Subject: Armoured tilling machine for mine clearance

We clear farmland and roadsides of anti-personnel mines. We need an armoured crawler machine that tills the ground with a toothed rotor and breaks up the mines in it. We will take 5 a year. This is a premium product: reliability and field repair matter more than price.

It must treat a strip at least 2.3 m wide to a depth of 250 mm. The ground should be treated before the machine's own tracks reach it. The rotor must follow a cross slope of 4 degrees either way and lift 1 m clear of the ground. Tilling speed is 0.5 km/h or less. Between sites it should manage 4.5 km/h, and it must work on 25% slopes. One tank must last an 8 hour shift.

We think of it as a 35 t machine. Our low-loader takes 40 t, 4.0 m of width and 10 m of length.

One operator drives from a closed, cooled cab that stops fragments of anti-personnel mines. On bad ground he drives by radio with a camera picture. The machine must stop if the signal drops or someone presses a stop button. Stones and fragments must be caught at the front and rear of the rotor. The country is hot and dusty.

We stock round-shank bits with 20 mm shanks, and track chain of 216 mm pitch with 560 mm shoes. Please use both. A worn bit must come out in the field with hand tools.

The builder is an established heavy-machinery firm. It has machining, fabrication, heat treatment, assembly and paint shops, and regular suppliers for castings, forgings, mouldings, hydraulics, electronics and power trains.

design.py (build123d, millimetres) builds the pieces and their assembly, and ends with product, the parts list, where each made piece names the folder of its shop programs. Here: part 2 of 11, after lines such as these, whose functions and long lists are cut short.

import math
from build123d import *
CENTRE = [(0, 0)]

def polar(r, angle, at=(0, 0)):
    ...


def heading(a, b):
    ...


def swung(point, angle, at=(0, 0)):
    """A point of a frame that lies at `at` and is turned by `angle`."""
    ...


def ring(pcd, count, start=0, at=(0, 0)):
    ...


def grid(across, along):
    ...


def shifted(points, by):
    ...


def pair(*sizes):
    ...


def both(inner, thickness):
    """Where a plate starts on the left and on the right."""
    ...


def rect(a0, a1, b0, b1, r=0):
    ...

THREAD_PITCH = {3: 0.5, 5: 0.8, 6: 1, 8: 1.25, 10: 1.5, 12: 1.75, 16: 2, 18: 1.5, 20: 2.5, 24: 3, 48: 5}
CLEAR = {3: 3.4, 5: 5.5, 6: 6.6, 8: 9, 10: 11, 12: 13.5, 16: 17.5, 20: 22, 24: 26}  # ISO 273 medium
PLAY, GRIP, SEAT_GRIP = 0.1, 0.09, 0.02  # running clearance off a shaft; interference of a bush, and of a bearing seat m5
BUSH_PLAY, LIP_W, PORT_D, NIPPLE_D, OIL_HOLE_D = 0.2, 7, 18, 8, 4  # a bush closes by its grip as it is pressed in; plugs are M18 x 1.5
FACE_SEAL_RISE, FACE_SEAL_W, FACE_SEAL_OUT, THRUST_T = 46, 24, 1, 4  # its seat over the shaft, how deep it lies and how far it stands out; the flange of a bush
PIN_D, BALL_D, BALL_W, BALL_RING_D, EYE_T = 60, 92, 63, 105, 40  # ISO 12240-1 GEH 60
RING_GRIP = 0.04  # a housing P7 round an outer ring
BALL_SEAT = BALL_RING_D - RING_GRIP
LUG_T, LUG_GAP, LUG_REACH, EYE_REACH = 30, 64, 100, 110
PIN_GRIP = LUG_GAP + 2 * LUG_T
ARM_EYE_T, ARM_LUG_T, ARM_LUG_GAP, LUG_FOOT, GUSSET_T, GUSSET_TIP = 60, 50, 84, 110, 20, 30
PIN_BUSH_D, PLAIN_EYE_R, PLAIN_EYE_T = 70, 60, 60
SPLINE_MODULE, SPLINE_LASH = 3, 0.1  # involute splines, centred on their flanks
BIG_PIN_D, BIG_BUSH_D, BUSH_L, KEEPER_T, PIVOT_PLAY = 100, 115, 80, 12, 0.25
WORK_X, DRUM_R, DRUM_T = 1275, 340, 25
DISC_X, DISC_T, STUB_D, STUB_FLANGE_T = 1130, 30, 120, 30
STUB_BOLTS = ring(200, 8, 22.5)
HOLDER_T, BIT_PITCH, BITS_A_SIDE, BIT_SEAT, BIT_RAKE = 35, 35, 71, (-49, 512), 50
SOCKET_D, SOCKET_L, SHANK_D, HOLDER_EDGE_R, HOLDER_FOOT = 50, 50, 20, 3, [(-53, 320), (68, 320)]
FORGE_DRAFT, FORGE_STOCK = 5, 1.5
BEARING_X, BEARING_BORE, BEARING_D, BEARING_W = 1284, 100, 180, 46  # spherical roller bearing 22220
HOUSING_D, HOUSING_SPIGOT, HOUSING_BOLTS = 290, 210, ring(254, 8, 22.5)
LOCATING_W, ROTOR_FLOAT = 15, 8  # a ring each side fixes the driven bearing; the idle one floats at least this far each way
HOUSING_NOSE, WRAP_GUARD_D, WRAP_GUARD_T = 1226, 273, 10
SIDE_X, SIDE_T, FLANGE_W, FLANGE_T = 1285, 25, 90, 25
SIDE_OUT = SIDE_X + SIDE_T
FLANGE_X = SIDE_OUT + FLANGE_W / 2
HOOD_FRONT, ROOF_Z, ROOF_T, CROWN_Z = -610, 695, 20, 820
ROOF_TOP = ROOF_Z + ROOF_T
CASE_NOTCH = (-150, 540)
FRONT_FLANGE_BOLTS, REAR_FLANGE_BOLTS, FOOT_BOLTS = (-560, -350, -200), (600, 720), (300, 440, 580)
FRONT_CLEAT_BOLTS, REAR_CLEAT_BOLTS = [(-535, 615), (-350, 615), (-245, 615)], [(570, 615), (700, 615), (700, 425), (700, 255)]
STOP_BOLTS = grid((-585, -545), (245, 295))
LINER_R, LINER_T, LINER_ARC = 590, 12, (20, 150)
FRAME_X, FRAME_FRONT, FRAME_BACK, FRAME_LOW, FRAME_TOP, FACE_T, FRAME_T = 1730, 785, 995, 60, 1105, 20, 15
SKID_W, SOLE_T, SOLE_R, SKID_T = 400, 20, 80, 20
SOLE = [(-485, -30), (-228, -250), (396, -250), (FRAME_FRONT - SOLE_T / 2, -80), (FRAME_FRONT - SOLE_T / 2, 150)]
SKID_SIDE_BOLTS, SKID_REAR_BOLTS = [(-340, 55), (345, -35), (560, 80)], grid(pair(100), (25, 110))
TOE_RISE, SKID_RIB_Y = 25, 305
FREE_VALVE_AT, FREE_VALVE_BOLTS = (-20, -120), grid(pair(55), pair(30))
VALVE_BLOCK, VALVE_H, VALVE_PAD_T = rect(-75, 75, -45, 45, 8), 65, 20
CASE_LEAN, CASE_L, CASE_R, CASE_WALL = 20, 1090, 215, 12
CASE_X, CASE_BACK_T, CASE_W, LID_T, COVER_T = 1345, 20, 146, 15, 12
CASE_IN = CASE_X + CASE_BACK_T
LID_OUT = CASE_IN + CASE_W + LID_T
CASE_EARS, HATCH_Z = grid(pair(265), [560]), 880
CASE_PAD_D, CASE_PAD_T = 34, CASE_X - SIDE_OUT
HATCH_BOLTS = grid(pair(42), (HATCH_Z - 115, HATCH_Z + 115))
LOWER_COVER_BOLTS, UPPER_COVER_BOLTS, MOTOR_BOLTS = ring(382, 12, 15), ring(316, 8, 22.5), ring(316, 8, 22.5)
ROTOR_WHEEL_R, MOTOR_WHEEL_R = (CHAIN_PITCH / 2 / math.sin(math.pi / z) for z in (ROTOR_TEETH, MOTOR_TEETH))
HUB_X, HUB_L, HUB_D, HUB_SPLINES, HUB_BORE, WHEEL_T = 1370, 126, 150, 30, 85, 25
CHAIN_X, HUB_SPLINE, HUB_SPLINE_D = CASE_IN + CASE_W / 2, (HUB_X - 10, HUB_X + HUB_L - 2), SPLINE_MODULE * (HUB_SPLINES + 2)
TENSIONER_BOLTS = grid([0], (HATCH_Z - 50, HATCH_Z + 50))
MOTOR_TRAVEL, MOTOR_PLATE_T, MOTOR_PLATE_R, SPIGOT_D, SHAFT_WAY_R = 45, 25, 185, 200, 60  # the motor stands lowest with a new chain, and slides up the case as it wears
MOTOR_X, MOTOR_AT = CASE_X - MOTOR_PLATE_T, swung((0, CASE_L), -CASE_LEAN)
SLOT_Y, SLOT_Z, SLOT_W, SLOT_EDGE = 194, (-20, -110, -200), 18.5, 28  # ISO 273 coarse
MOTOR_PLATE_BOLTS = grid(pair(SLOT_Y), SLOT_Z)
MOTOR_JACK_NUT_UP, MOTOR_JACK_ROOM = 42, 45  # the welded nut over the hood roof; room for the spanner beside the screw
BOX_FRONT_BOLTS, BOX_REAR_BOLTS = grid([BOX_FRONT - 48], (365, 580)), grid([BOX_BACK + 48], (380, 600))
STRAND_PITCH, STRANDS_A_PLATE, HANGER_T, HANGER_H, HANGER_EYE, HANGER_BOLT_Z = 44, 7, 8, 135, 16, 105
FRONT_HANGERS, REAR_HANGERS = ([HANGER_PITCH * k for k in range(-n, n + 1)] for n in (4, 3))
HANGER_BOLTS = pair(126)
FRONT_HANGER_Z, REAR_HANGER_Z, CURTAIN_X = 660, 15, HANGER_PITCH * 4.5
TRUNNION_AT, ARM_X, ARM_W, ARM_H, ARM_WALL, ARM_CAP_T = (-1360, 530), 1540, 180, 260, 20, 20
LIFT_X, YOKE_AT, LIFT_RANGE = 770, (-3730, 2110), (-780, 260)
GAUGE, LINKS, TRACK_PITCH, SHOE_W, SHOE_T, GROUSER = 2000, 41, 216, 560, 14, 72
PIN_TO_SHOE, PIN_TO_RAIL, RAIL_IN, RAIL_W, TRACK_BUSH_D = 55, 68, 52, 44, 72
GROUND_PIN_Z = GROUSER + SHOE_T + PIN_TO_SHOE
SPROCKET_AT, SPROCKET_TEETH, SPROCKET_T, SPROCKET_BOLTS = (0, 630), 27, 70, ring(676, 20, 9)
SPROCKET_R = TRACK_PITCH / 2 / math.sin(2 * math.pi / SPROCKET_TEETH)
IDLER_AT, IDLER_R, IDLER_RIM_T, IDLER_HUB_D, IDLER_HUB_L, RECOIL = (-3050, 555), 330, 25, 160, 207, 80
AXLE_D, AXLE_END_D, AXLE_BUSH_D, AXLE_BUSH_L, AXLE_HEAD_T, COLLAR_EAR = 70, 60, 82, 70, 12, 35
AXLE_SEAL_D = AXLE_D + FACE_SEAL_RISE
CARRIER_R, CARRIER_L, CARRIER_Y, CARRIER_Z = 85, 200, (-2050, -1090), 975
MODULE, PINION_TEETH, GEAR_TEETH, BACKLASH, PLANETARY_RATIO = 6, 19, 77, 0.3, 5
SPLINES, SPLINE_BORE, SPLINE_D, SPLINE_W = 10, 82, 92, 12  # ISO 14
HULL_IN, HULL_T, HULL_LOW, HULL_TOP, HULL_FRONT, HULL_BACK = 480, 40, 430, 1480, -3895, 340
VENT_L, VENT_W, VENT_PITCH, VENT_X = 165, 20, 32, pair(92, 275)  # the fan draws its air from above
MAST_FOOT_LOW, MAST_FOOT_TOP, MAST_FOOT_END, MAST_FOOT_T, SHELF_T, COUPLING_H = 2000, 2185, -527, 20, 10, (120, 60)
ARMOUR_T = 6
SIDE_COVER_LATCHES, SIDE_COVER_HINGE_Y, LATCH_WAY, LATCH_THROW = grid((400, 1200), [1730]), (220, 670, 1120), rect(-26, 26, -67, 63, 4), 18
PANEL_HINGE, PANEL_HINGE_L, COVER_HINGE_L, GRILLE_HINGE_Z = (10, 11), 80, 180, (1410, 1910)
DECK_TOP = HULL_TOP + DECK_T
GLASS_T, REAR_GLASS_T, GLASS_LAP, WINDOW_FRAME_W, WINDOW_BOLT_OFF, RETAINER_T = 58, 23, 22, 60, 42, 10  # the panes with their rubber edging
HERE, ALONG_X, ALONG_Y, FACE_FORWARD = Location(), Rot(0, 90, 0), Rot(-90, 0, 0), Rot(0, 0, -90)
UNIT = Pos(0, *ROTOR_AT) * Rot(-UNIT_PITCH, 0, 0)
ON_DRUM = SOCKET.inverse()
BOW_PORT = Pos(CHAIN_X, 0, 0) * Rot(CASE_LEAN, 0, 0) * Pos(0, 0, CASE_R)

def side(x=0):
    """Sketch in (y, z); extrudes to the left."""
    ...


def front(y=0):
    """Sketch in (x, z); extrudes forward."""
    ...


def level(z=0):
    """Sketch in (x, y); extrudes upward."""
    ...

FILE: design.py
def spots(plane, points, way=1):
    """Places on a plane, with z along its normal or against it."""
    return [plane.location * Pos(*p) * Rot(90 - 90 * way, 0, 0) for p in points]


def closed(plane, corners):
    """The face inside a row of corners, each one point or the three points of an arc."""
    edges = []
    for corner, following in zip(corners, corners[1:] + corners[:1]):
        if len(corner) == 3:
            edges.append(Edge.make_three_point_arc(*corner))
        if math.dist(corner[-1], following[0]) > 1e-6:
            edges.append(Edge.make_line(corner[-1], following[0]))
    face = Face(Wire(edges))
    return plane.location * (face if face.normal_at().Z > 0 else -face)


def turn_at(a, b, c):
    return (heading(b, c) - heading(a, b) + 180) % 360 - 180


def outline(plane, points):
    """A polygon; a third number rounds that corner."""
    corners = []
    for a, b, c in zip(points[-1:] + points[:-1], points, points[1:] + points[:1]):
        r, turn, way = b[2] if len(b) > 2 else 0, turn_at(a, b, c), heading(a, b)
        inward = math.copysign(90, turn)
        centre = polar(r, way + inward, polar(-r * math.tan(math.radians(abs(turn) / 2)), way, b))
        corners.append([polar(r, way - inward + turn * k / 2, centre) for k in range(3)] if r else [b[:2]])
    return closed(plane, corners)


def wraps(circles):
    """For circles (a, b, r) listed anticlockwise: the angle at which a taut band meets each, and how far it wraps."""
    normals = [heading(a, b) - math.degrees(math.acos((a[2] - b[2]) / math.dist(a[:2], b[:2]))) for a, b in zip(circles, circles[1:] + circles[:1])]
    return [(start, (end - start) % 360) for start, end in zip(normals[-1:] + normals[:-1], normals)]


def taut(plane, circles):
    """The face inside a taut band round circles listed anticlockwise."""
    return closed(plane, [[polar(c[2], start + wrap * k / 2, c) for k in range(3)] if c[2] else [c[:2]] for c, (start, wrap) in zip(circles, wraps(circles))])


def beside(path, by, r=0):
    """The line `by` to the left of an open path whose corners have the radius r."""
    line = [polar(by, heading(*path[:2]) + 90, path[0])]
    for a, b, c in zip(path, path[1:], path[2:]):
        turn = turn_at(a, b, c)
        line.append((*polar(by / math.cos(math.radians(turn / 2)), heading(a, b) + 90 + turn / 2, b), r and r - by * math.copysign(1, turn)))
    return line + [polar(by, heading(*path[-2:]) + 90, path[-1])]


def grown(points, by, r=0):
    """An anticlockwise polygon, larger all round."""
    return [(p[0], p[1], r) for p in beside(points[-1:] + points + points[:1], -by)[1:-1]]


def folded(plane, path, t, r):
    """The section of a sheet bent along its middle line, with the inside radius r."""
    return outline(plane, beside(path, t / 2, r + t / 2) + beside(path, -t / 2, r + t / 2)[::-1])


def arched(plane, r, t, start, end):
    """The section of a rolled plate."""
    angles = (start, (start + end) / 2, end)
    return closed(plane, [[polar(r + t, a) for a in angles], [polar(r, a) for a in angles[::-1]]])


def disc(plane, d, bore=0, at=(0, 0)):
    return plane.location * Pos(*at) * Face(Wire.make_circle(d / 2), [Wire.make_circle(bore / 2)] if bore else [])


def hollow_section(plane, w, h, wall):
    """EN 10210 rectangular tube."""
    return outline(plane, rect(-w / 2, w / 2, -h / 2, h / 2, 1.5 * wall)) - outline(plane, rect(wall - w / 2, w / 2 - wall, wall - h / 2, h / 2 - wall, wall / 2))


def profile(points):
    """The half section of a round piece, from (diameter, z); a third number chamfers that corner."""
    flat, corners = [(p[0] / 2, p[1]) for p in points], []
    for a, b, c, p in zip(flat[-1:] + flat[:-1], flat, flat[1:] + flat[:1], points):
        corners += [polar(p[2], heading(b, a), b), polar(p[2], heading(b, c), b)] if len(p) > 2 else [b]
    return outline(front(), corners)


def chain_teeth(plane, count, pitch_r, seat_r, tip_r, flare, start):
    """A chain wheel: round seats, and straight flanks that open by `flare` a side."""
    corners = []
    for k in range(count):
        foot = polar(seat_r, 90 + flare, (pitch_r, 0))
        along, off = swung(foot, -flare)
        tip = polar(math.sqrt(tip_r**2 - off**2) - along, flare, foot)
        half = heading((0, 0), tip)
        seat = [(foot[0], -foot[1]), (pitch_r - seat_r, 0), foot]
        land = [polar(tip_r, a) for a in (half, 180 / count, 360 / count - half)]
        corners += [[swung(p, start + 360 * k / count) for p in arc] for arc in (seat, land)]
    return closed(plane, corners)


def half_tooth(module, count, lash, r):
    """Half the angle of an involute tooth of 20 degrees at the radius r."""
    pitch_r = module * count / 2
    unrolled = [math.tan(a) - a for a in (math.radians(20), math.acos(min(pitch_r * math.cos(math.radians(20)) / r, 1)))]
    return math.degrees((math.pi * module / 2 - lash) / (2 * pitch_r) + unrolled[0] - unrolled[1])


def gear_teeth(plane, count, module=MODULE, lash=BACKLASH):
    """Involute teeth, the first one on the x axis."""
    pitch_r = module * count / 2
    root_r, tip_r = pitch_r - 1.25 * module, pitch_r + module

    def half(r):
        return half_tooth(module, count, lash, r)

    low_r = root_r + 0.55 * module
    spans = [(low_r, (2 * low_r + pitch_r) / 3, pitch_r), (pitch_r, (pitch_r + tip_r) / 2, tip_r)]
    flank = [[(root_r + up * module, half(low_r) + math.degrees(out * module / root_r)) for up, out in ((0, 0.38), (0.18, 0.11), (0.55, 0))]]  # root fillet
    flank += [[(r, half(r)) for r in span] for span in spans]
    foot = flank[0][0][1]
    tooth = [[(r, -a) for r, a in arc] for arc in flank] + [[(tip_r, k * half(tip_r)) for k in (-1, 0, 1)]]
    tooth += [arc[::-1] for arc in flank[::-1]] + [[(root_r, a) for a in (foot, 180 / count, 360 / count - foot)]]
    return closed(plane, [[polar(r, a + 360 * k / count) for r, a in arc] for k in range(count) for arc in tooth])


def spline_hole(count):
    """The corners of the gaps that a broach cuts for an involute spline; their roots lie inside the bore."""
    flank = [(r, half_tooth(SPLINE_MODULE, count, 0, r)) for r in (SPLINE_MODULE * (count / 2 + rise) for rise in (-1, -0.6, -0.3, 0, 0.4, 0.8, 1.2))]
    return [polar(r, 360 * k / count + s * a) for k in range(count) for s in (-1, 1) for r, a in flank[::-s]]


def hobbed(count, span, module=MODULE, lash=BACKLASH):
    extrude(disc(level(span[0]), module * (count + 3)) - gear_teeth(level(span[0]), count, module, lash), span[1] - span[0], dir=(0, 0, 1), mode=Mode.SUBTRACT)


def spline(play):
    """The corners of a straight-sided spline, `play` smaller than its nominal size; their roots lie inside its core."""
    half, root, tip = (SPLINE_W - play) / 2, SPLINE_BORE / 2 - 2, SPLINE_D / 2 - 4 * play
    return [swung(p, 360 * k / SPLINES) for k in range(SPLINES) for p in ((root, -half), (tip, -half), (tip, half), (root, half))]


def boss(plane, points, d, height, mode=Mode.ADD):
    extrude([disc(plane, d, at=p[:2]) for p in points], height, dir=plane.z_dir, mode=mode)


def holes(plane, points, d, depth=None):
    """Through holes, or holes `depth` deep against the plane's normal."""
    boss(plane if depth else plane.offset(9000), points, d, -(depth or 18000), Mode.SUBTRACT)


def tapped(plane, points, d, depth, way=1):
    """Blind tapped holes, drilled three pitches deeper than the thread."""
    core, floor = d - THREAD_PITCH[d], -depth - 3 * THREAD_PITCH[d]
    cutter = Solid.revolve(profile([(0, 0), (d, 0), (d, -depth), (core, -depth), (core, floor), (0, floor - 0.3 * core)]), 360, Axis.Z)
    add([at * cutter for at in spots(plane, points, way)], mode=Mode.SUBTRACT)


def reamed(plane, points, d, depth, way=1):
    """Blind reamed holes."""
    cutter = Solid.revolve(profile([(0, 0), (d, 0), (d, -depth), (d - 0.4, -depth), (0, -depth - 0.3 * (d - 0.4))]), 360, Axis.Z)
    add([at * cutter for at in spots(plane, points, way)], mode=Mode.SUBTRACT)


def oil_way(d, mouth, outlet):
    """From a tapped port at z = mouth along the axis, and out to both sides at z = outlet."""
    core, floor, way = d - THREAD_PITCH[d], -abs(mouth - outlet) - 5, math.copysign(1, mouth)
    add(spots(level(mouth), CENTRE, way)[0] * Solid.revolve(profile([(0, 0), (d, 0), (d, -16), (core, -16), (core, floor), (0, floor - 0.3 * core)]), 360, Axis.Z), mode=Mode.SUBTRACT)
    holes(front(), [(0, outlet)], OIL_HOLE_D)


def vents(points):
    extrude([outline(level(), shifted(rect(-VENT_L / 2, VENT_L / 2, -VENT_W / 2, VENT_W / 2, 6), p)) for p in points], 9000, both=True, mode=Mode.SUBTRACT)


def wheel_end(face):
    """The corners of the seats for bush and face seal in one end of a wheel."""
    return [(AXLE_BUSH_D, face - FACE_SEAL_W, 1), (AXLE_SEAL_D, face - FACE_SEAL_W), (AXLE_SEAL_D, face, 1)]


def mirrored(half):
    return half + [(p[0], -p[1], *p[2:]) for p in half[::-1]]


def cut_out(plane, points, reach=9000):
    extrude(outline(plane, points), reach, both=True, mode=Mode.SUBTRACT)


def block(x0, x1, y0, y1, z0, z1, r=0, mode=Mode.ADD):
    extrude(outline(level(z0), rect(x0, x1, y0, y1, r)), z1 - z0, mode=mode)


def bent_rod(points, d, r):
    """Round bar bent in the plane x = 0 through (y, z)."""
    with BuildLine(side(), mode=Mode.PRIVATE) as path:
        FilletPolyline(*points, radius=r)
    start = Plane((0, *points[0]), z_dir=(0, *polar(1, heading(*points[:2]))))
    sweep(disc(start, d), Wire(path.line.edges()))


def window_bolts(opening):
    corners, points = grown(opening, WINDOW_BOLT_OFF), []
    for a, b in zip(corners, corners[1:] + corners[:1]):
        count = max(1, round(math.dist(a, b) / 230))
        points += [polar(math.dist(a, b) * k / count, heading(a, b), a) for k in range(count)]
    return points


def band_point(circles, run):
    """The point that lies `run` along a taut band, from where it meets the first circle."""
    laps = wraps(circles)
    while True:
        for k, (circle, (start, wrap)) in enumerate(zip(circles, laps)):
            arc, following = circle[2] * math.radians(wrap), circles[(k + 1) % len(circles)]
            if run < arc:
                return polar(circle[2], start + wrap * run / arc, circle)
            a, b = polar(circle[2], start + wrap, circle), polar(following[2], start + wrap, following)
            if run < arc + math.dist(a, b):
                return polar(run - arc, heading(a, b), a)
            run -= arc + math.dist(a, b)


def track_pins():
    """The 41 pins round sprocket, carrier rollers and idler."""
    top, low, high = CARRIER_Z + CARRIER_R + PIN_TO_RAIL, TRACK_PITCH - 2, TRACK_PITCH + 2
    circles = [(*SPROCKET_AT, SPROCKET_R), (CARRIER_Y[1] + TRACK_PITCH, top, 0), (CARRIER_Y[0] - TRACK_PITCH, top, 0),
               (*IDLER_AT, math.hypot(IDLER_R + PIN_TO_RAIL + 0.1, TRACK_PITCH / 2)), (IDLER_AT[0] + 100, GROUND_PIN_Z, 0), (-300, GROUND_PIN_Z, 0)]
    for _ in range(24):
        pitch, run, pins = (low + high) / 2, 0, [band_point(circles, 0)]
        for _ in range(LINKS):
            for _ in range(5):
                run += pitch - math.dist(pins[-1], band_point(circles, run))
            pins.append(band_point(circles, run))
        low, high = (low, pitch) if pins[-1][0] > pins[0][0] else (pitch, high)
    return pins[:-1]


TRACK_PINS = track_pins()
SPROCKET_START = heading(SPROCKET_AT, TRACK_PINS[0])
TRACK_LINKS = [Pos(0, (a[0] + b[0]) / 2, (a[1] + b[1]) / 2) * Rot(heading(a, b), 0, 0) for a, b in zip(TRACK_PINS, TRACK_PINS[1:] + TRACK_PINS[:1])]
CHAIN_WHEELS = [(0, 0, ROTOR_WHEEL_R), (0, CASE_L, MOTOR_WHEEL_R)]
LIFTING_EYE, LIFTING_EYE_D, LIFTING_EYE_BEND = [(-49, 10), (-49, 190), (49, 190), (49, 10)], 30, 48
GRAB_HANDLE = [(-120, 0), (-120, 75), (120, 75), (120, 0)]
LONG_HANDLE = [(-300, 0), (-300, 90), (300, 90), (300, 0)]
TANK_RAIL = [(-230, 0), (-230, 130), (100, 130), (230, 70), (230, 0)]
RAIL_D, RAIL_BEND = 20, 32
HOSES = [(-160, 48), (-30, 48), (40, 28), (78, 28), (116, 28), (154, 28)]  # place in the clamp bars, diameter
HOSE_X, FEED_X, HOSE_LANES, HOSE_TIERS = -520, (-649, -585), (-430, -380, -340, -300, -255, -200), (1310, 1362, 1405)
LOOM_Z, POST_Z = HULL_TOP - 25, DECK_TOP + 240
ROPE_X, ROPE_D, MAST_L, TANG_T, TANG_BOLTS, MAST_LEAN = -95, 40, 1000, 20, grid([0], (0, 70)), 9
MAST_LUG_AT, MAST_LUG_Z, MAST_ARM_X, REAR_MAST_AT = (-560, FRAME_FRONT - 20), 45, -635, (-4045, MAST_FOOT_LOW + 55)
REAR_MAST_X, REAR_MAST_L, REAR_MAST_R, REAR_MAST_BOW, REAR_MAST_TIP = MAST_ARM_X - TANG_T / 2, 600, 550, 32, 55  # the rope bows forward under its hoses
FANNED_HOSES = list(zip((-62, 62, 118, 149, 180, 211), (d for _, d in HOSES)))  # beside the rear mast
CLAMP_H, CLAMP_SLIT, CLAMP_GRIP, CLAMP_BOLT_Z, LOWER_CLAMP_BOLTS, UPPER_CLAMP_BOLTS = 44, 2, 50, 10, (-29, 95, 236), (-29, 29)
MAST_LUG = UNIT * Pos(*MAST_LUG_AT, FRAME_TOP + 15)
MASTS = [MAST_LUG * Pos(0, TANG_T / 2, MAST_LUG_Z) * Rot(0, -MAST_LEAN, 0), Pos(REAR_MAST_X, *REAR_MAST_AT)]
TANGS = [MASTS[0] * Rot(0, 0, 90), MASTS[1]]
MAST_BOLTS = shifted(TANG_BOLTS, REAR_MAST_AT)
HOSE_CLAMPS = [MASTS[0] * Pos(-ROPE_X, 0, z) for z in (970, 820, 440)]  # in the order that the hoses pass them
REAR_MAST_END = Pos(0, -REAR_MAST_R, REAR_MAST_L) * Rot(REAR_MAST_BOW, 0, 0) * Pos(0, REAR_MAST_R, 0)
LOWER_CLAMP, UPPER_CLAMP = MASTS[1] * Pos(0, 0, REAR_MAST_L - 30) * Rot(0, 0, -18), MASTS[1] * REAR_MAST_END * Pos(0, 0, REAR_MAST_TIP / 2)
CLAMP_BOLTS = [at * Rot(turn, 0, 0) * Pos(x, CLAMP_GRIP / 2, CLAMP_BOLT_Z) * ALONG_Y for at, row in ((LOWER_CLAMP, LOWER_CLAMP_BOLTS), (UPPER_CLAMP, UPPER_CLAMP_BOLTS)) for turn in (0, 180) for x in row]
COUPLINGS = [(-658, -4125), (-572, -4075), (-545, -4025), (-578, -4135), (-535, -4118), (-520, -4072)]
COUPLING_D, SHELF_TOP = (42, 24), MAST_FOOT_LOW + SHELF_T  # the large and the small ones, where they pass the shelf
DOWN_LEGS = [(-592, -4138), (-618, -4080), (-565, -4030), (-548, -4140), (-535, -4102), (-555, -4070)]  # the feed hoses gather under the shelf


# ---------------------------------------------------------------- pins, bearings and fittings that many joints share
def make_ball_outer_ring():
    with BuildPart() as piece:
        revolve(profile([(BALL_RING_D, -EYE_T / 2, 1), (BALL_RING_D, EYE_T / 2, 1), (PIN_D, EYE_T / 2), (PIN_D, -EYE_T / 2)]))
        Sphere((BALL_D + PLAY) / 2, mode=Mode.SUBTRACT)
    return piece.part


def make_ball_inner_ring():
    with BuildPart() as piece:
        Sphere(BALL_D / 2)
        extrude(disc(level(), 2 * BALL_D, PIN_D), BALL_W / 2, both=True, mode=Mode.INTERSECT)
    return piece.part


def make_joint_pin():
    with BuildPart() as piece:
        d, end = PIN_D - PLAY, PIN_GRIP / 2
        revolve(profile([(0, end + 10), (75, end + 10, 1.5), (75, end), (d, end), (d, -end - 10, 2), (0, -end - 10)]))
        extrude(disc(level(-end - 2.5), 75, 57), 2.2, mode=Mode.SUBTRACT)  # DIN 471 groove
    return piece.part


def make_circlip_60():
    with BuildPart() as piece:
        extrude(disc(level(-PIN_GRIP / 2 - 2.4), 69, 57), 2)
        cut_out(level(), rect(-4, 4, 0, 40))
    return piece.part


def make_lug():
    with BuildPart() as piece:
        extrude(taut(side(), [(0, 0, 65), (-LUG_REACH, LUG_FOOT, 0), (-LUG_REACH, -LUG_FOOT, 0)]), LUG_T)
        holes(side(), CENTRE, PIN_D)
    return piece.part


def make_ball_eye():
    with BuildPart() as piece:
        extrude(taut(side(), [(0, 0, 80), (EYE_REACH, -46, 0), (EYE_REACH, 46, 0)]), EYE_T / 2, both=True)
        holes(side(), CENTRE, BALL_SEAT)
    return piece.part


def make_eye_bush():
    with BuildPart() as piece:
        revolve(profile(mirrored([(PIN_D + 3, 4), (PIN_D, 4), (PIN_D, PLAIN_EYE_T / 2, 1), (PIN_BUSH_D + RING_GRIP, PLAIN_EYE_T / 2, 1)])))
        holes(front(-PLAIN_EYE_R), CENTRE, OIL_HOLE_D, PLAIN_EYE_R)
    return piece.part


def make_plain_eye():
    with BuildPart() as piece:
        extrude(taut(side(), [(0, 0, PLAIN_EYE_R), (EYE_REACH, -42, 0), (EYE_REACH, 42, 0)]), PLAIN_EYE_T / 2, both=True)
        holes(side(), CENTRE, PIN_BUSH_D)
        holes(front(-PLAIN_EYE_R), CENTRE, NIPPLE_D, PLAIN_EYE_R)
    return piece.part


def make_large_keeper():
    with BuildPart() as piece:
        extrude(disc(level(), 124, CLEAR[20]), KEEPER_T)
    return piece.part


def make_small_keeper():
    with BuildPart() as piece:
        extrude(disc(level(), 90, CLEAR[20]), KEEPER_T)
    return piece.part


def make_large_bush():
    with BuildPart() as piece:
        revolve(profile([(BIG_PIN_D, 0), (BIG_BUSH_D + GRIP, 0, 1), (BIG_BUSH_D + GRIP, BUSH_L, 1), (BIG_PIN_D, BUSH_L, 1)]))
    return piece.part


def make_seal(shaft, seat, width):
    """A lip seal as fitted"""
    with BuildPart() as piece:
        revolve(profile([(shaft, 0), (seat, 0), (seat, width), (shaft + 4, width)]))
    return piece.part


def make_face_seal_ring(seat):
    """The half of a metal face seal that sits in the bore"""
    with BuildPart() as piece:
        extrude(disc(level(-FACE_SEAL_W), seat + RING_GRIP, seat - 20), FACE_SEAL_W / 2)
    return piece.part


def make_face_seal_sleeve(shaft, seat):
    """The half that grips the shaft by its rubber lining; its hardened nose takes the thrust of a bush, in the oil"""
    bore, nose, lap = shaft - RING_GRIP, THRUST_T + BUSH_PLAY - FACE_SEAL_W, -FACE_SEAL_W / 2
    with BuildPart() as piece:
        revolve(profile([(bore, nose), (seat - 24, nose), (seat - 24, lap), (seat - 2, lap), (seat - 2, FACE_SEAL_OUT), (bore, FACE_SEAL_OUT)]))
    return piece.part


def make_grab_handle():
    with BuildPart() as piece:
        bent_rod(GRAB_HANDLE, RAIL_D, RAIL_BEND)
    return piece.part


def make_long_handle():
    with BuildPart() as piece:
        bent_rod(LONG_HANDLE, RAIL_D, RAIL_BEND)
    return piece.part


def make_handle_foot():
    with BuildPart() as piece:
        block(-13, 13, -30, 30, 0, ARMOUR_T, 6)
    return piece.part


def make_paddle_handle():
    with BuildPart() as piece:
        extrude(outline(side(), rect(-62, 62, -87, 87, 10)), 10)
        cut_out(side(10), rect(-44, 44, -66, 66, 6), 8)
        extrude(outline(side(2), rect(-40, 40, -10, 62, 6)), 7)
        block(-28, 0, -22, 22, -66, 20)
        block(-24.5, -16.1, -12.2, 12.2, -66, LATCH_THROW - 20, mode=Mode.SUBTRACT)
        block(-24.5, -16.1, -17.2, 17.2, -32, LATCH_THROW - 20, mode=Mode.SUBTRACT)
    return piece.part


def make_paddle_bolt():
    with BuildPart() as piece:
        block(-24.3, -16.3, -12, 12, -108, -20)
        block(-24.3, -16.3, -17, 17, -32, -20)
    return piece.part


def make_panel_hinge_base(length, t):
    with BuildPart() as piece:
        end = length / 2
        block(-t, -t / 10, 3, 21, -end, end)
        block(-t, PANEL_HINGE[0] - 5, 21, 25, -end, end)
        for z in both(end / 2, end / 2):
            block(-t, PANEL_HINGE[0], 4, 18, z, z + end / 2)
            boss(level(z), [PANEL_HINGE], 18, end / 2)
        boss(level(-end / 2), [PANEL_HINGE], 8, end)
    return piece.part


def make_panel_hinge_leaf(length):
    with BuildPart() as piece:
        end = length / 4 - 0.2
        boss(level(-end), [PANEL_HINGE], 18, 2 * end)
        block(0, 6, -30, PANEL_HINGE[1], -end, end)
        block(PANEL_HINGE[0], PANEL_HINGE[0] + 16, PANEL_HINGE[1], PANEL_HINGE[1] + 5, -end, end)  # its tail stops on the base
        holes(level(), [PANEL_HINGE], 8.2)
    return piece.part


# ---------------------------------------------------------------- rotor
def make_drum_shell():
    with BuildPart() as piece:
        extrude(disc(side(), 2 * DRUM_R, 2 * (DRUM_R - DRUM_T)), WORK_X, both=True)
    return piece.part


def make_drum_disc():
    with BuildPart() as piece:
        extrude(disc(level(), 2 * (DRUM_R - DRUM_T) - 0.3, STUB_D), DISC_T)
        holes(level(), STUB_BOLTS, 20)
    return piece.part


def make_wrap_guard():
    with BuildPart() as piece:
        extrude(disc(level(DISC_X + DISC_T), WRAP_GUARD_D, WRAP_GUARD_D - 2 * WRAP_GUARD_T), WORK_X - DISC_X - DISC_T)  # it keeps soil and wire off the seals
    return piece.part

def make_bit_holder_forging():
    """Parted at x = 0, with stock on foot and seat. The origin is the middle of the bit's seat, and z runs along the bit."""
    with BuildPart() as piece:
        rise, inside = math.tan(math.radians(FORGE_DRAFT)), [swung(p, BIT_RAKE, BIT_SEAT) for p in ((-16, 3 - SOCKET_L), (-12, -6))]
        extrude(outline(Plane(ON_DRUM * side().location), [*HOLDER_FOOT, *inside, (inside[1][0], 470)]), HOLDER_T / 2, taper=FORGE_DRAFT)
        fillet(piece.faces().sort_by(Axis.X)[-1].edges(), HOLDER_EDGE_R)
        mirror(about=Plane.YZ)
        socket = Solid.revolve(profile([(0, 4), (SOCKET_D - 7, 4), (SOCKET_D, -16), (SOCKET_D, -SOCKET_L), (0, -SOCKET_L)]), 360, Axis.Z)
        nose, fall = FORGE_STOCK + rise * SOCKET_D / 2, rise * SOCKET_D
        ends = outline(front(SOCKET_D), [(0, nose), (-SOCKET_D, nose - fall), (-SOCKET_D, fall - SOCKET_L), (0, -SOCKET_L), (SOCKET_D, fall - SOCKET_L), (SOCKET_D, nose - fall)])
        add(socket & Solid.extrude(ends, (0, -2 * SOCKET_D, 0)))
        foot = 2 * (DRUM_R - FORGE_STOCK)
        drum = profile([(0, -HOLDER_T), (foot + rise * HOLDER_T, -HOLDER_T), (foot - rise * HOLDER_T, 0), (foot + rise * HOLDER_T, HOLDER_T), (0, HOLDER_T)])
        add(ON_DRUM * ALONG_X * Solid.revolve(drum, 360, Axis.Z), mode=Mode.SUBTRACT)
    return piece.part


def make_bit_holder():
    with BuildPart() as piece:
        add(make_bit_holder_forging())
        holes(Plane(ON_DRUM * side().location), CENTRE, 2 * DRUM_R)
        split(bisect_by=Plane.XY, keep=Keep.BOTTOM)
        holes(level(), CENTRE, SHANK_D, SOCKET_L + 1)  # right through, so that a worn bit can be driven out
    return piece.part


def make_bit():
    with BuildPart() as piece:
        revolve(profile([(0, -42), (SHANK_D, -42, 1), (SHANK_D, 0), (45, 0), (45, 5), (30, 5), (30, 9), (38, 9), (38, 17), (32, 18), (31, 30), (23, 38), (18, 38), (17, 43), (8, 48), (0, 48)]))
    return piece.part


def make_stub_shaft_blank():
    with BuildPart() as piece:
        face, seat = DISC_X + DISC_T, BEARING_X + BEARING_W - 1
        revolve(profile([(0, face - 25), (STUB_D - PLAY, face - 25, 1), (STUB_D - PLAY, face), (250, face, 1), (250, face + STUB_FLANGE_T, 1), (STUB_D, face + STUB_FLANGE_T),
                         (STUB_D, BEARING_X, 2), (BEARING_BORE + SEAT_GRIP, BEARING_X), (BEARING_BORE + SEAT_GRIP, seat, 1), (82, seat), (82, HUB_SPLINE[0]),
                         (HUB_SPLINE_D, HUB_SPLINE[0]), (HUB_SPLINE_D, HUB_SPLINE[1], 1), (0, HUB_SPLINE[1])]))
        tapped(level(HUB_SPLINE[1]), CENTRE, 20, 40)
    return piece.part


def make_driven_stub_shaft():
    with BuildPart() as piece:
        add(make_stub_shaft_blank())
        hobbed(HUB_SPLINES, HUB_SPLINE, SPLINE_MODULE, SPLINE_LASH)
        holes(level(), STUB_BOLTS, CLEAR[20])
    return piece.part


def make_idle_stub_shaft():
    with BuildPart() as piece:
        face, seat = DISC_X + DISC_T, BEARING_X + BEARING_W - 1
        revolve(profile([(0, face - 25), (STUB_D - PLAY, face - 25, 1), (STUB_D - PLAY, face), (250, face, 1), (250, face + STUB_FLANGE_T, 1), (STUB_D, face + STUB_FLANGE_T),
                         (STUB_D, BEARING_X, 2), (BEARING_BORE + SEAT_GRIP, BEARING_X), (BEARING_BORE + SEAT_GRIP, seat, 1), (0, seat)]))
        holes(level(), STUB_BOLTS, CLEAR[20])
        tapped(level(seat), CENTRE, 20, 40)
    return piece.part


def make_rotor_bearing_inner_ring():
    with BuildPart() as piece:
        extrude(disc(level(BEARING_X), 126, BEARING_BORE), BEARING_W)
        extrude(disc(level(BEARING_X + 6), 166, 126), BEARING_W - 12)
    return piece.part


def make_rotor_bearing_outer_ring():
    with BuildPart() as piece:
        extrude(disc(level(BEARING_X), BEARING_D, 158), BEARING_W)
        boss(level(BEARING_X + 6 - PLAY), CENTRE, 166 + 2 * PLAY, BEARING_W - 12 + 2 * PLAY, Mode.SUBTRACT)
    return piece.part


def make_bearing_housing():
    with BuildPart() as piece:
        seat, floor, shoulder = STUB_D + FACE_SEAL_RISE, HOUSING_NOSE + FACE_SEAL_W, BEARING_X - LOCATING_W
        throat = seat - 20  # it lets the oil of the bearing through to the face seal
        revolve(profile([(throat, floor), (seat, floor), (seat, HOUSING_NOSE, 1), (HOUSING_SPIGOT - PLAY, HOUSING_NOSE, 2), (HOUSING_SPIGOT - PLAY, SIDE_OUT), (HOUSING_D, SIDE_OUT, 1),
                         (HOUSING_D, CASE_X, 1), (BEARING_D, CASE_X, 1), (BEARING_D, shoulder), (throat, shoulder)]))
        holes(level(), HOUSING_BOLTS, CLEAR[16])
    return piece.part


def make_locating_ring():
    with BuildPart() as piece:
        extrude(disc(level(BEARING_X + BEARING_W), BEARING_D - 0.4, 162), LOCATING_W)
    return piece.part


def make_hub_spacer():
    with BuildPart() as piece:
        extrude(disc(level(BEARING_X + BEARING_W), STUB_D, HUB_SPLINE_D + 0.2), HUB_X - BEARING_X - BEARING_W)
    return piece.part


def make_bearing_cap():
    with BuildPart() as piece:
        nose = BEARING_X + BEARING_W + ROTOR_FLOAT
        revolve(profile([(0, CASE_IN), (160, CASE_IN), (160, nose), (BEARING_D - 0.4, nose, 1), (BEARING_D - 0.4, CASE_X), (HOUSING_D, CASE_X), (HOUSING_D, CASE_IN, 2),
                         (210, CASE_IN), (180, CASE_IN + 15), (0, CASE_IN + 15)]))
        holes(level(), HOUSING_BOLTS, CLEAR[16])
        holes(level(), CENTRE, PORT_D)
    return piece.part


# ---------------------------------------------------------------- rear frame and hood
def make_frame_face():
    with BuildPart() as piece:
        apron = SIDE_OUT + SKID_W
        extrude(outline(front(FRAME_FRONT + FACE_T), [(-apron, -30), (apron, -30), (apron, FRAME_LOW), (FRAME_X, FRAME_LOW), (FRAME_X, FRAME_TOP), (-FRAME_X, FRAME_TOP), (-FRAME_X, FRAME_LOW), (-apron, FRAME_LOW)]), FACE_T)
        holes(front(), grid(pair(FLANGE_X), FOOT_BOLTS), 20)
        holes(front(), [p for x in pair(SIDE_OUT + SKID_W / 2) for p in shifted(SKID_REAR_BOLTS, (x, 0))], 20)
    return piece.part


def make_frame_back():
    with BuildPart() as piece:
        extrude(outline(front(FRAME_BACK), rect(FRAME_T - FRAME_X, FRAME_X - FRAME_T, FRAME_LOW + FRAME_T, FRAME_TOP - FRAME_T)), FRAME_T)
        holes(front(), [(x + dx, REAR_HANGER_Z + HANGER_BOLT_Z) for x, dx in grid(REAR_HANGERS, HANGER_BOLTS)], 12)
    return piece.part


def make_frame_chord():
    with BuildPart() as piece:
        block(FRAME_T - FRAME_X, FRAME_X - FRAME_T, FRAME_FRONT + FACE_T, FRAME_BACK, 0, FRAME_T)
    return piece.part


def make_frame_end():
    with BuildPart() as piece:
        block(0, FRAME_T, FRAME_FRONT + FACE_T, FRAME_BACK, FRAME_LOW, FRAME_TOP)
    return piece.part


def make_frame_rib():
    with BuildPart() as piece:
        block(-FRAME_T / 2, FRAME_T / 2, FRAME_FRONT + FACE_T, FRAME_BACK - FRAME_T, FRAME_LOW + FRAME_T, FRAME_TOP - FRAME_T)  # one behind each lug
    return piece.part


def make_stay_rib():
    with BuildPart() as piece:
        inset = (LUG_GAP + LUG_T + FRAME_T) / 2
        block(LIFT_X + inset, ARM_X - inset, FRAME_FRONT + FACE_T + 25, FRAME_BACK - FRAME_T, -FRAME_T / 2, FRAME_T / 2)  # one behind each lug of the centre brace
    return piece.part


def make_hood_roof():
    with BuildPart() as piece:
        edge = SIDE_OUT + FLANGE_W
        extrude(outline(level(ROOF_Z), rect(-edge, edge, HOOD_FRONT, FRAME_FRONT)), ROOF_T)
        cut_out(level(), rect(SIDE_OUT, edge, *CASE_NOTCH))
        holes(level(), grid(pair(FLANGE_X), FRONT_FLANGE_BOLTS + REAR_FLANGE_BOLTS), CLEAR[20])
    return piece.part


def make_hood_crown():
    with BuildPart() as piece:
        extrude(folded(side(), [(-475, ROOF_TOP), (-475, CROWN_Z - 5), (135, CROWN_Z - 5), (135, ROOF_TOP)], 10, 24), WORK_X, both=True)
    return piece.part


def make_crown_end():
    with BuildPart() as piece:
        extrude(outline(side(), [(HOOD_FRONT, ROOF_TOP), (200, ROOF_TOP), (150, CROWN_Z, 20), (HOOD_FRONT, CROWN_Z, 20)]), 15)
    return piece.part


def make_crown_gusset():
    with BuildPart() as piece:
        extrude(outline(front(), [(WORK_X + 15, ROOF_TOP), (SIDE_OUT + FLANGE_W - 5, ROOF_TOP), (WORK_X + 40, CROWN_Z - 15), (WORK_X + 15, CROWN_Z - 15)]), 7.5, both=True)
    return piece.part


def make_hood_gusset():
    with BuildPart() as piece:
        extrude(outline(side(), [(560, ROOF_TOP), (FRAME_FRONT, ROOF_TOP), (FRAME_FRONT, FRAME_TOP - 15), (FRAME_FRONT - 25, FRAME_TOP - 15), (560, ROOF_TOP + 25)]), 10, both=True)
    return piece.part


def make_hood_liner():
    with BuildPart() as piece:
        extrude(arched(side(), LINER_R, LINER_T, *LINER_ARC), WORK_X - 20, both=True)
    return piece.part


def make_liner_rib():
    with BuildPart() as piece:
        extrude(outline(side(), [(-560, ROOF_Z), (-560, 330), (0, 330), (0, 230), (FRAME_FRONT, 230), (FRAME_FRONT, ROOF_Z)]), 10, both=True)
        holes(side(), CENTRE, 2 * (LINER_R + LINER_T))
    return piece.part


def make_front_cleat():
    with BuildPart() as piece:
        block(0, SIDE_T, -590, -200, 570, ROOF_Z)
        holes(side(), FRONT_CLEAT_BOLTS, 20)
    return piece.part


def make_rear_cleat():
    with BuildPart() as piece:
        extrude(outline(side(), [(520, ROOF_Z), (520, 570), (655, 570, 30), (655, 205), (FRAME_FRONT, 205), (FRAME_FRONT, ROOF_Z)]), SIDE_T)
        holes(side(), REAR_CLEAT_BOLTS, 20)
    return piece.part


def make_lifting_eye():
    with BuildPart() as piece:
        bent_rod(LIFTING_EYE, LIFTING_EYE_D, LIFTING_EYE_BEND)
    return piece.part


def make_side_plate():
    with BuildPart() as piece:
        extrude(outline(side(), [(HOOD_FRONT, ROOF_Z), (HOOD_FRONT, 130, 20), (-225, -250, 80), (395, -250, 80), (FRAME_FRONT, -70), (FRAME_FRONT, ROOF_Z)]), SIDE_T)
        holes(side(), CENTRE, HOUSING_SPIGOT)
        holes(side(), HOUSING_BOLTS + [swung(p, -CASE_LEAN) for p in CASE_EARS], 16)
        holes(side(), FRONT_CLEAT_BOLTS + REAR_CLEAT_BOLTS, CLEAR[20])
        holes(side(), SKID_SIDE_BOLTS, 20)
        holes(side(), BOX_FRONT_BOLTS + STOP_BOLTS, 12)
    return piece.part


def make_front_flange_bar():
    with BuildPart() as piece:
        block(-FLANGE_W / 2, FLANGE_W / 2, HOOD_FRONT, CASE_NOTCH[0], ROOF_Z - FLANGE_T, ROOF_Z)
        holes(level(), grid([0], FRONT_FLANGE_BOLTS), 20)
    return piece.part


def make_rear_flange_bar():
    with BuildPart() as piece:
        block(-FLANGE_W / 2, FLANGE_W / 2, CASE_NOTCH[1], FRAME_FRONT, ROOF_Z - FLANGE_T, ROOF_Z)
        holes(level(), grid([0], REAR_FLANGE_BOLTS), 20)
    return piece.part


def make_foot_bar():
    with BuildPart() as piece:
        block(-FLANGE_W / 2, FLANGE_W / 2, FRAME_FRONT - FLANGE_T, FRAME_FRONT, 240, 640)
        holes(front(), grid([0], FOOT_BOLTS), CLEAR[20])
    return piece.part


def make_basket_bracket():
    with BuildPart() as piece:
        extrude(outline(side(), rect(-675, -520, 220, 320, 8)), 20)
        holes(side(), STOP_BOLTS, CLEAR[12])
    return piece.part


def make_skid_sole():
    with BuildPart() as piece:
        extrude(folded(side(), SOLE, SOLE_T, SOLE_R), SKID_W / 2, both=True)
        holes(front(FRAME_FRONT - SOLE_T), SKID_REAR_BOLTS, CLEAR[20], SOLE_T)
        holes(level(), [(CHAIN_X - SIDE_OUT - SKID_W / 2, 0)], 50)  # under the drain plug
    return piece.part


def make_skid_rim():
    with BuildPart() as piece:
        bed = beside(SOLE, SOLE_T / 2, SOLE_R + SOLE_T / 2)
        extrude(outline(side(), [*bed[:-1], (bed[-1][0], 75), (365, -130, 20), (-185, -130, 20), polar(95, TOE_RISE, bed[0])]), SKID_T)
        extrude(taut(side(), [(80, -198, 18), (80, -175, 18)]), SKID_T, mode=Mode.SUBTRACT)  # drain
    return piece.part


def make_skid_rib():
    with BuildPart() as piece:
        span = SKID_W - 2 * SKID_T - 12
        extrude(outline(front(), [(0, 0), (span, 0), (span, 105), (0, 220)]), SKID_T / 2, both=True)
    return piece.part


def make_skid_cheek():
    with BuildPart() as piece:
        bed = beside(SOLE, SOLE_T / 2, SOLE_R + SOLE_T / 2)
        extrude(outline(side(), [*bed[:-1], (bed[-1][0], 75), (640, 15), (585, 140, 10), (290, -15, 10), (270, -165, 20), (-170, -165, 20), (-255, 35, 10), (-340, 115, 10),
                                 (-400, 55, 10), polar(95, TOE_RISE, bed[0])]), SKID_T)
        holes(side(), SKID_SIDE_BOLTS, CLEAR[20])
    return piece.part


def make_skid_toe():
    with BuildPart() as piece:
        block(-SKID_W / 2, SKID_W / 2, 0, 90, 0, 10)
        holes(level(), [(0, 48)], 44)
    return piece.part


def make_free_valve():
    with BuildPart() as piece:
        extrude(outline(level(), VALVE_BLOCK), VALVE_H)
        boss(side(-115), [(0, VALVE_H / 2)], 48, 230)
        boss(front(-45), [(0, VALVE_H / 2)], 40, 30)
        boss(level(VALVE_H), CENTRE, 24, 25)
        holes(level(), FREE_VALVE_BOLTS, CLEAR[10])
    return piece.part


def make_selector_valve():
    with BuildPart() as piece:
        extrude(outline(level(), VALVE_BLOCK), VALVE_H)
        boss(side(75), [(0, VALVE_H / 2)], 56, 70)
        holes(level(), FREE_VALVE_BOLTS, CLEAR[10])
    return piece.part


def make_valve_pad():
    with BuildPart() as piece:
        extrude(outline(level(), VALVE_BLOCK), VALVE_PAD_T)
        holes(level(), FREE_VALVE_BOLTS, 10)
    return piece.part


def make_hose_post():
    with BuildPart() as piece:
        extrude(outline(side(), [(-110, 0), (110, 0), (110, 250, 30), (-110, 250, 30)]), 10, both=True)
        holes(side(), [(-20, 155), (55, 190)], 58)
        holes(side(), [(65, 110)], 38)
    return piece.part


def make_hose_bulkhead():
    with BuildPart() as piece:
        extrude(outline(level(), rect(-215, 215, -170, 90, 20)), 15)
        cut_out(level(), rect(-195, 185, -142, -68, 30))
    return piece.part


def make_mast_lug():
    with BuildPart() as piece:
        extrude(outline(front(), [(-90, 0), (90, 0), (35, 160, 15), (-55, 160, 15)]), 20)
        holes(front(), [swung(p, MAST_LEAN, (0, MAST_LUG_Z)) for p in TANG_BOLTS], 16)
    return piece.part


def make_hose_mast():
    with BuildPart() as piece:
        block(-TANG_T / 2, TANG_T / 2, -30, 30, -30, 135)
        revolve(profile([(0, 135), (60, 135, 8), (60, 290, 6), (ROPE_D, 290), (ROPE_D, MAST_L, 2), (0, MAST_L)]))  # the strands are left out
        holes(side(), TANG_BOLTS, CLEAR[16])
    return piece.part


def make_hose_clamp(hoses):
    ways = [*hoses, (ROPE_X, ROPE_D)]
    with BuildPart() as piece:
        block(hoses[0][0], hoses[-1][0] + hoses[-1][1], -12, 12, -22, 22)
        for x, d in ways:
            boss(level(-22), [(x, 0)], d + 20, 44)
        extrude([outline(front(), ring(15, 6, 30, (x, 0))) for x in (ROPE_X - 30, ROPE_X + 30, HOSES[1][0] + 40)], 26, both=True)  # heads and nuts of its bolts
        for x, d in ways:
            holes(level(), [(x, 0)], d)
    return piece.part


def make_rear_hose_mast():
    with BuildPart() as piece:
        block(-TANG_T / 2, TANG_T / 2, -30, 30, -30, 135)
        revolve(profile([(0, 135), (56, 135, 8), (56, 240, 6), (ROPE_D, 240), (ROPE_D, REAR_MAST_L), (0, REAR_MAST_L)]))  # the strands are left out
        revolve(disc(level(REAR_MAST_L), ROPE_D), Axis((0, -REAR_MAST_R, REAR_MAST_L), X), REAR_MAST_BOW)
        boss(Plane(REAR_MAST_END), CENTRE, ROPE_D, REAR_MAST_TIP)
        holes(side(), TANG_BOLTS, CLEAR[16])
    return piece.part


def make_bundle_clamp(hoses, bolts):
    """One of two like halves, which their bolts draw onto the rope and the hoses."""
    ways = [(0, ROPE_D), *hoses]
    with BuildPart() as piece:
        block(hoses[0][0], max(hoses[-1][0], bolts[-1] + 12), 0, CLAMP_GRIP / 2, -CLAMP_H / 2, CLAMP_H / 2)
        for x, d in ways:
            boss(level(-CLAMP_H / 2), [(x, 0)], d + 18, CLAMP_H)
        cut_out(level(), rect(-150, 300, -50, CLAMP_SLIT / 2))
        for x, d in ways:
            holes(level(), [(x, 0)], d)
        holes(front(), grid(bolts, [CLAMP_BOLT_Z]), CLEAR[10])
        holes(front(), grid(bolts, [-CLAMP_BOLT_Z]), 10)  # tapped for the bolts of the other half
    return piece.part


# ---------------------------------------------------------------- rotor drive
def make_case_back():
    with BuildPart() as piece:
        extrude(taut(side(CASE_X), [(0, 0, CASE_R + 8), (0, CASE_L, CASE_R + 8)]), CASE_BACK_T)
        extrude(taut(side(CASE_X), [(*p, 32) for p in CASE_EARS]), CASE_BACK_T)
        holes(side(), CENTRE, 140)
        extrude(taut(side(CASE_X), [(0, CASE_L, SHAFT_WAY_R), (0, CASE_L + MOTOR_TRAVEL, SHAFT_WAY_R)]), CASE_BACK_T, mode=Mode.SUBTRACT)  # for the motor shaft
        holes(side(), [swung(p, CASE_LEAN) for p in HOUSING_BOLTS] + CASE_EARS, CLEAR[16])
        holes(side(), shifted(MOTOR_PLATE_BOLTS, (0, CASE_L)), 16)
    return piece.part


def make_motor_plate():
    with BuildPart() as piece:
        low, foot = SLOT_Z[-1] - MOTOR_TRAVEL, ROOF_TOP - MOTOR_AT[1]
        corners = [(-SLOT_Y, SLOT_Z[0]), (-SLOT_Y, low), (SLOT_Y, low), (SLOT_Y, SLOT_Z[0])]
        extrude(taut(side(MOTOR_X), [(0, 0, MOTOR_PLATE_R), *[(*p, SLOT_EDGE) for p in corners]]), MOTOR_PLATE_T)  # it closes the shaft's way at every setting, on non-setting liquid gasket
        notch = rect(-MOTOR_PLATE_R, MOTOR_JACK_ROOM, foot - MOTOR_JACK_ROOM, foot + MOTOR_JACK_NUT_UP + 2, 12)
        cut_out(side(), [(*swung((y, z), CASE_LEAN), r) for y, z, r in notch])  # for the jack's lock nut
        extrude([taut(side(MOTOR_X), [(y, z, SLOT_W / 2), (y, z - MOTOR_TRAVEL, SLOT_W / 2)]) for y, z in MOTOR_PLATE_BOLTS], MOTOR_PLATE_T, mode=Mode.SUBTRACT)
        holes(side(), CENTRE, SPIGOT_D)  # ISO 3019-2 spigot
        holes(side(), MOTOR_BOLTS, 16)
    return piece.part


def make_case_pad():
    with BuildPart() as piece:
        extrude(disc(level(), CASE_PAD_D, CLEAR[16]), CASE_PAD_T)  # one behind each ear of the case, and one across each slot of the motor plate
    return piece.part


def make_case_bow_blank():
    with BuildPart() as piece:
        extrude(arched(side(CASE_IN), CASE_R - CASE_WALL, CASE_WALL, 0, 180), CASE_W)
    return piece.part


def make_case_bow():
    with BuildPart() as piece:
        add(make_case_bow_blank())
        holes(Plane(BOW_PORT), CENTRE, PORT_D, 2 * CASE_WALL)  # drain below, filler and breather above, sealed on their threads
    return piece.part


def make_case_rear_wall():
    with BuildPart() as piece:
        block(CASE_IN, CASE_IN + CASE_W, CASE_R - CASE_WALL, CASE_R, 0, CASE_L)
    return piece.part


def make_case_front_wall():
    with BuildPart() as piece:
        block(CASE_IN - CHAIN_X, CASE_IN + CASE_W - CHAIN_X, -CASE_R, CASE_WALL - CASE_R, 0, CASE_L)
        cut_out(front(), rect(-47, 47, HATCH_Z - 90, HATCH_Z + 90, 15))
        holes(front(), HATCH_BOLTS, 10)
    return piece.part


def make_case_lid():
    with BuildPart() as piece:
        extrude(taut(side(LID_OUT - LID_T), [(0, 0, CASE_R + 8), (0, CASE_L, CASE_R + 8)]), LID_T)  # the case's faces and bolts are closed with liquid gasket
        holes(side(), CENTRE, 354)  # each opening clears the chain on its wheel
        holes(side(), [(0, CASE_L)], 289)
        holes(side(), LOWER_COVER_BOLTS + shifted(UPPER_COVER_BOLTS, (0, CASE_L)) + [swung(p, CASE_LEAN) for p in BOX_REAR_BOLTS], 12)
    return piece.part


def make_case_hatch():
    with BuildPart() as piece:
        extrude(outline(front(-CASE_R), rect(-60, 60, HATCH_Z - 135, HATCH_Z + 135, 8)), 6)
        holes(front(), HATCH_BOLTS + TENSIONER_BOLTS, CLEAR[10])
    return piece.part


def make_lower_case_cover():
    with BuildPart() as piece:
        extrude(disc(level(LID_OUT), 408), COVER_T)
        holes(level(), LOWER_COVER_BOLTS, CLEAR[12])
        holes(level(), CENTRE, PORT_D)  # oil level plug
    return piece.part
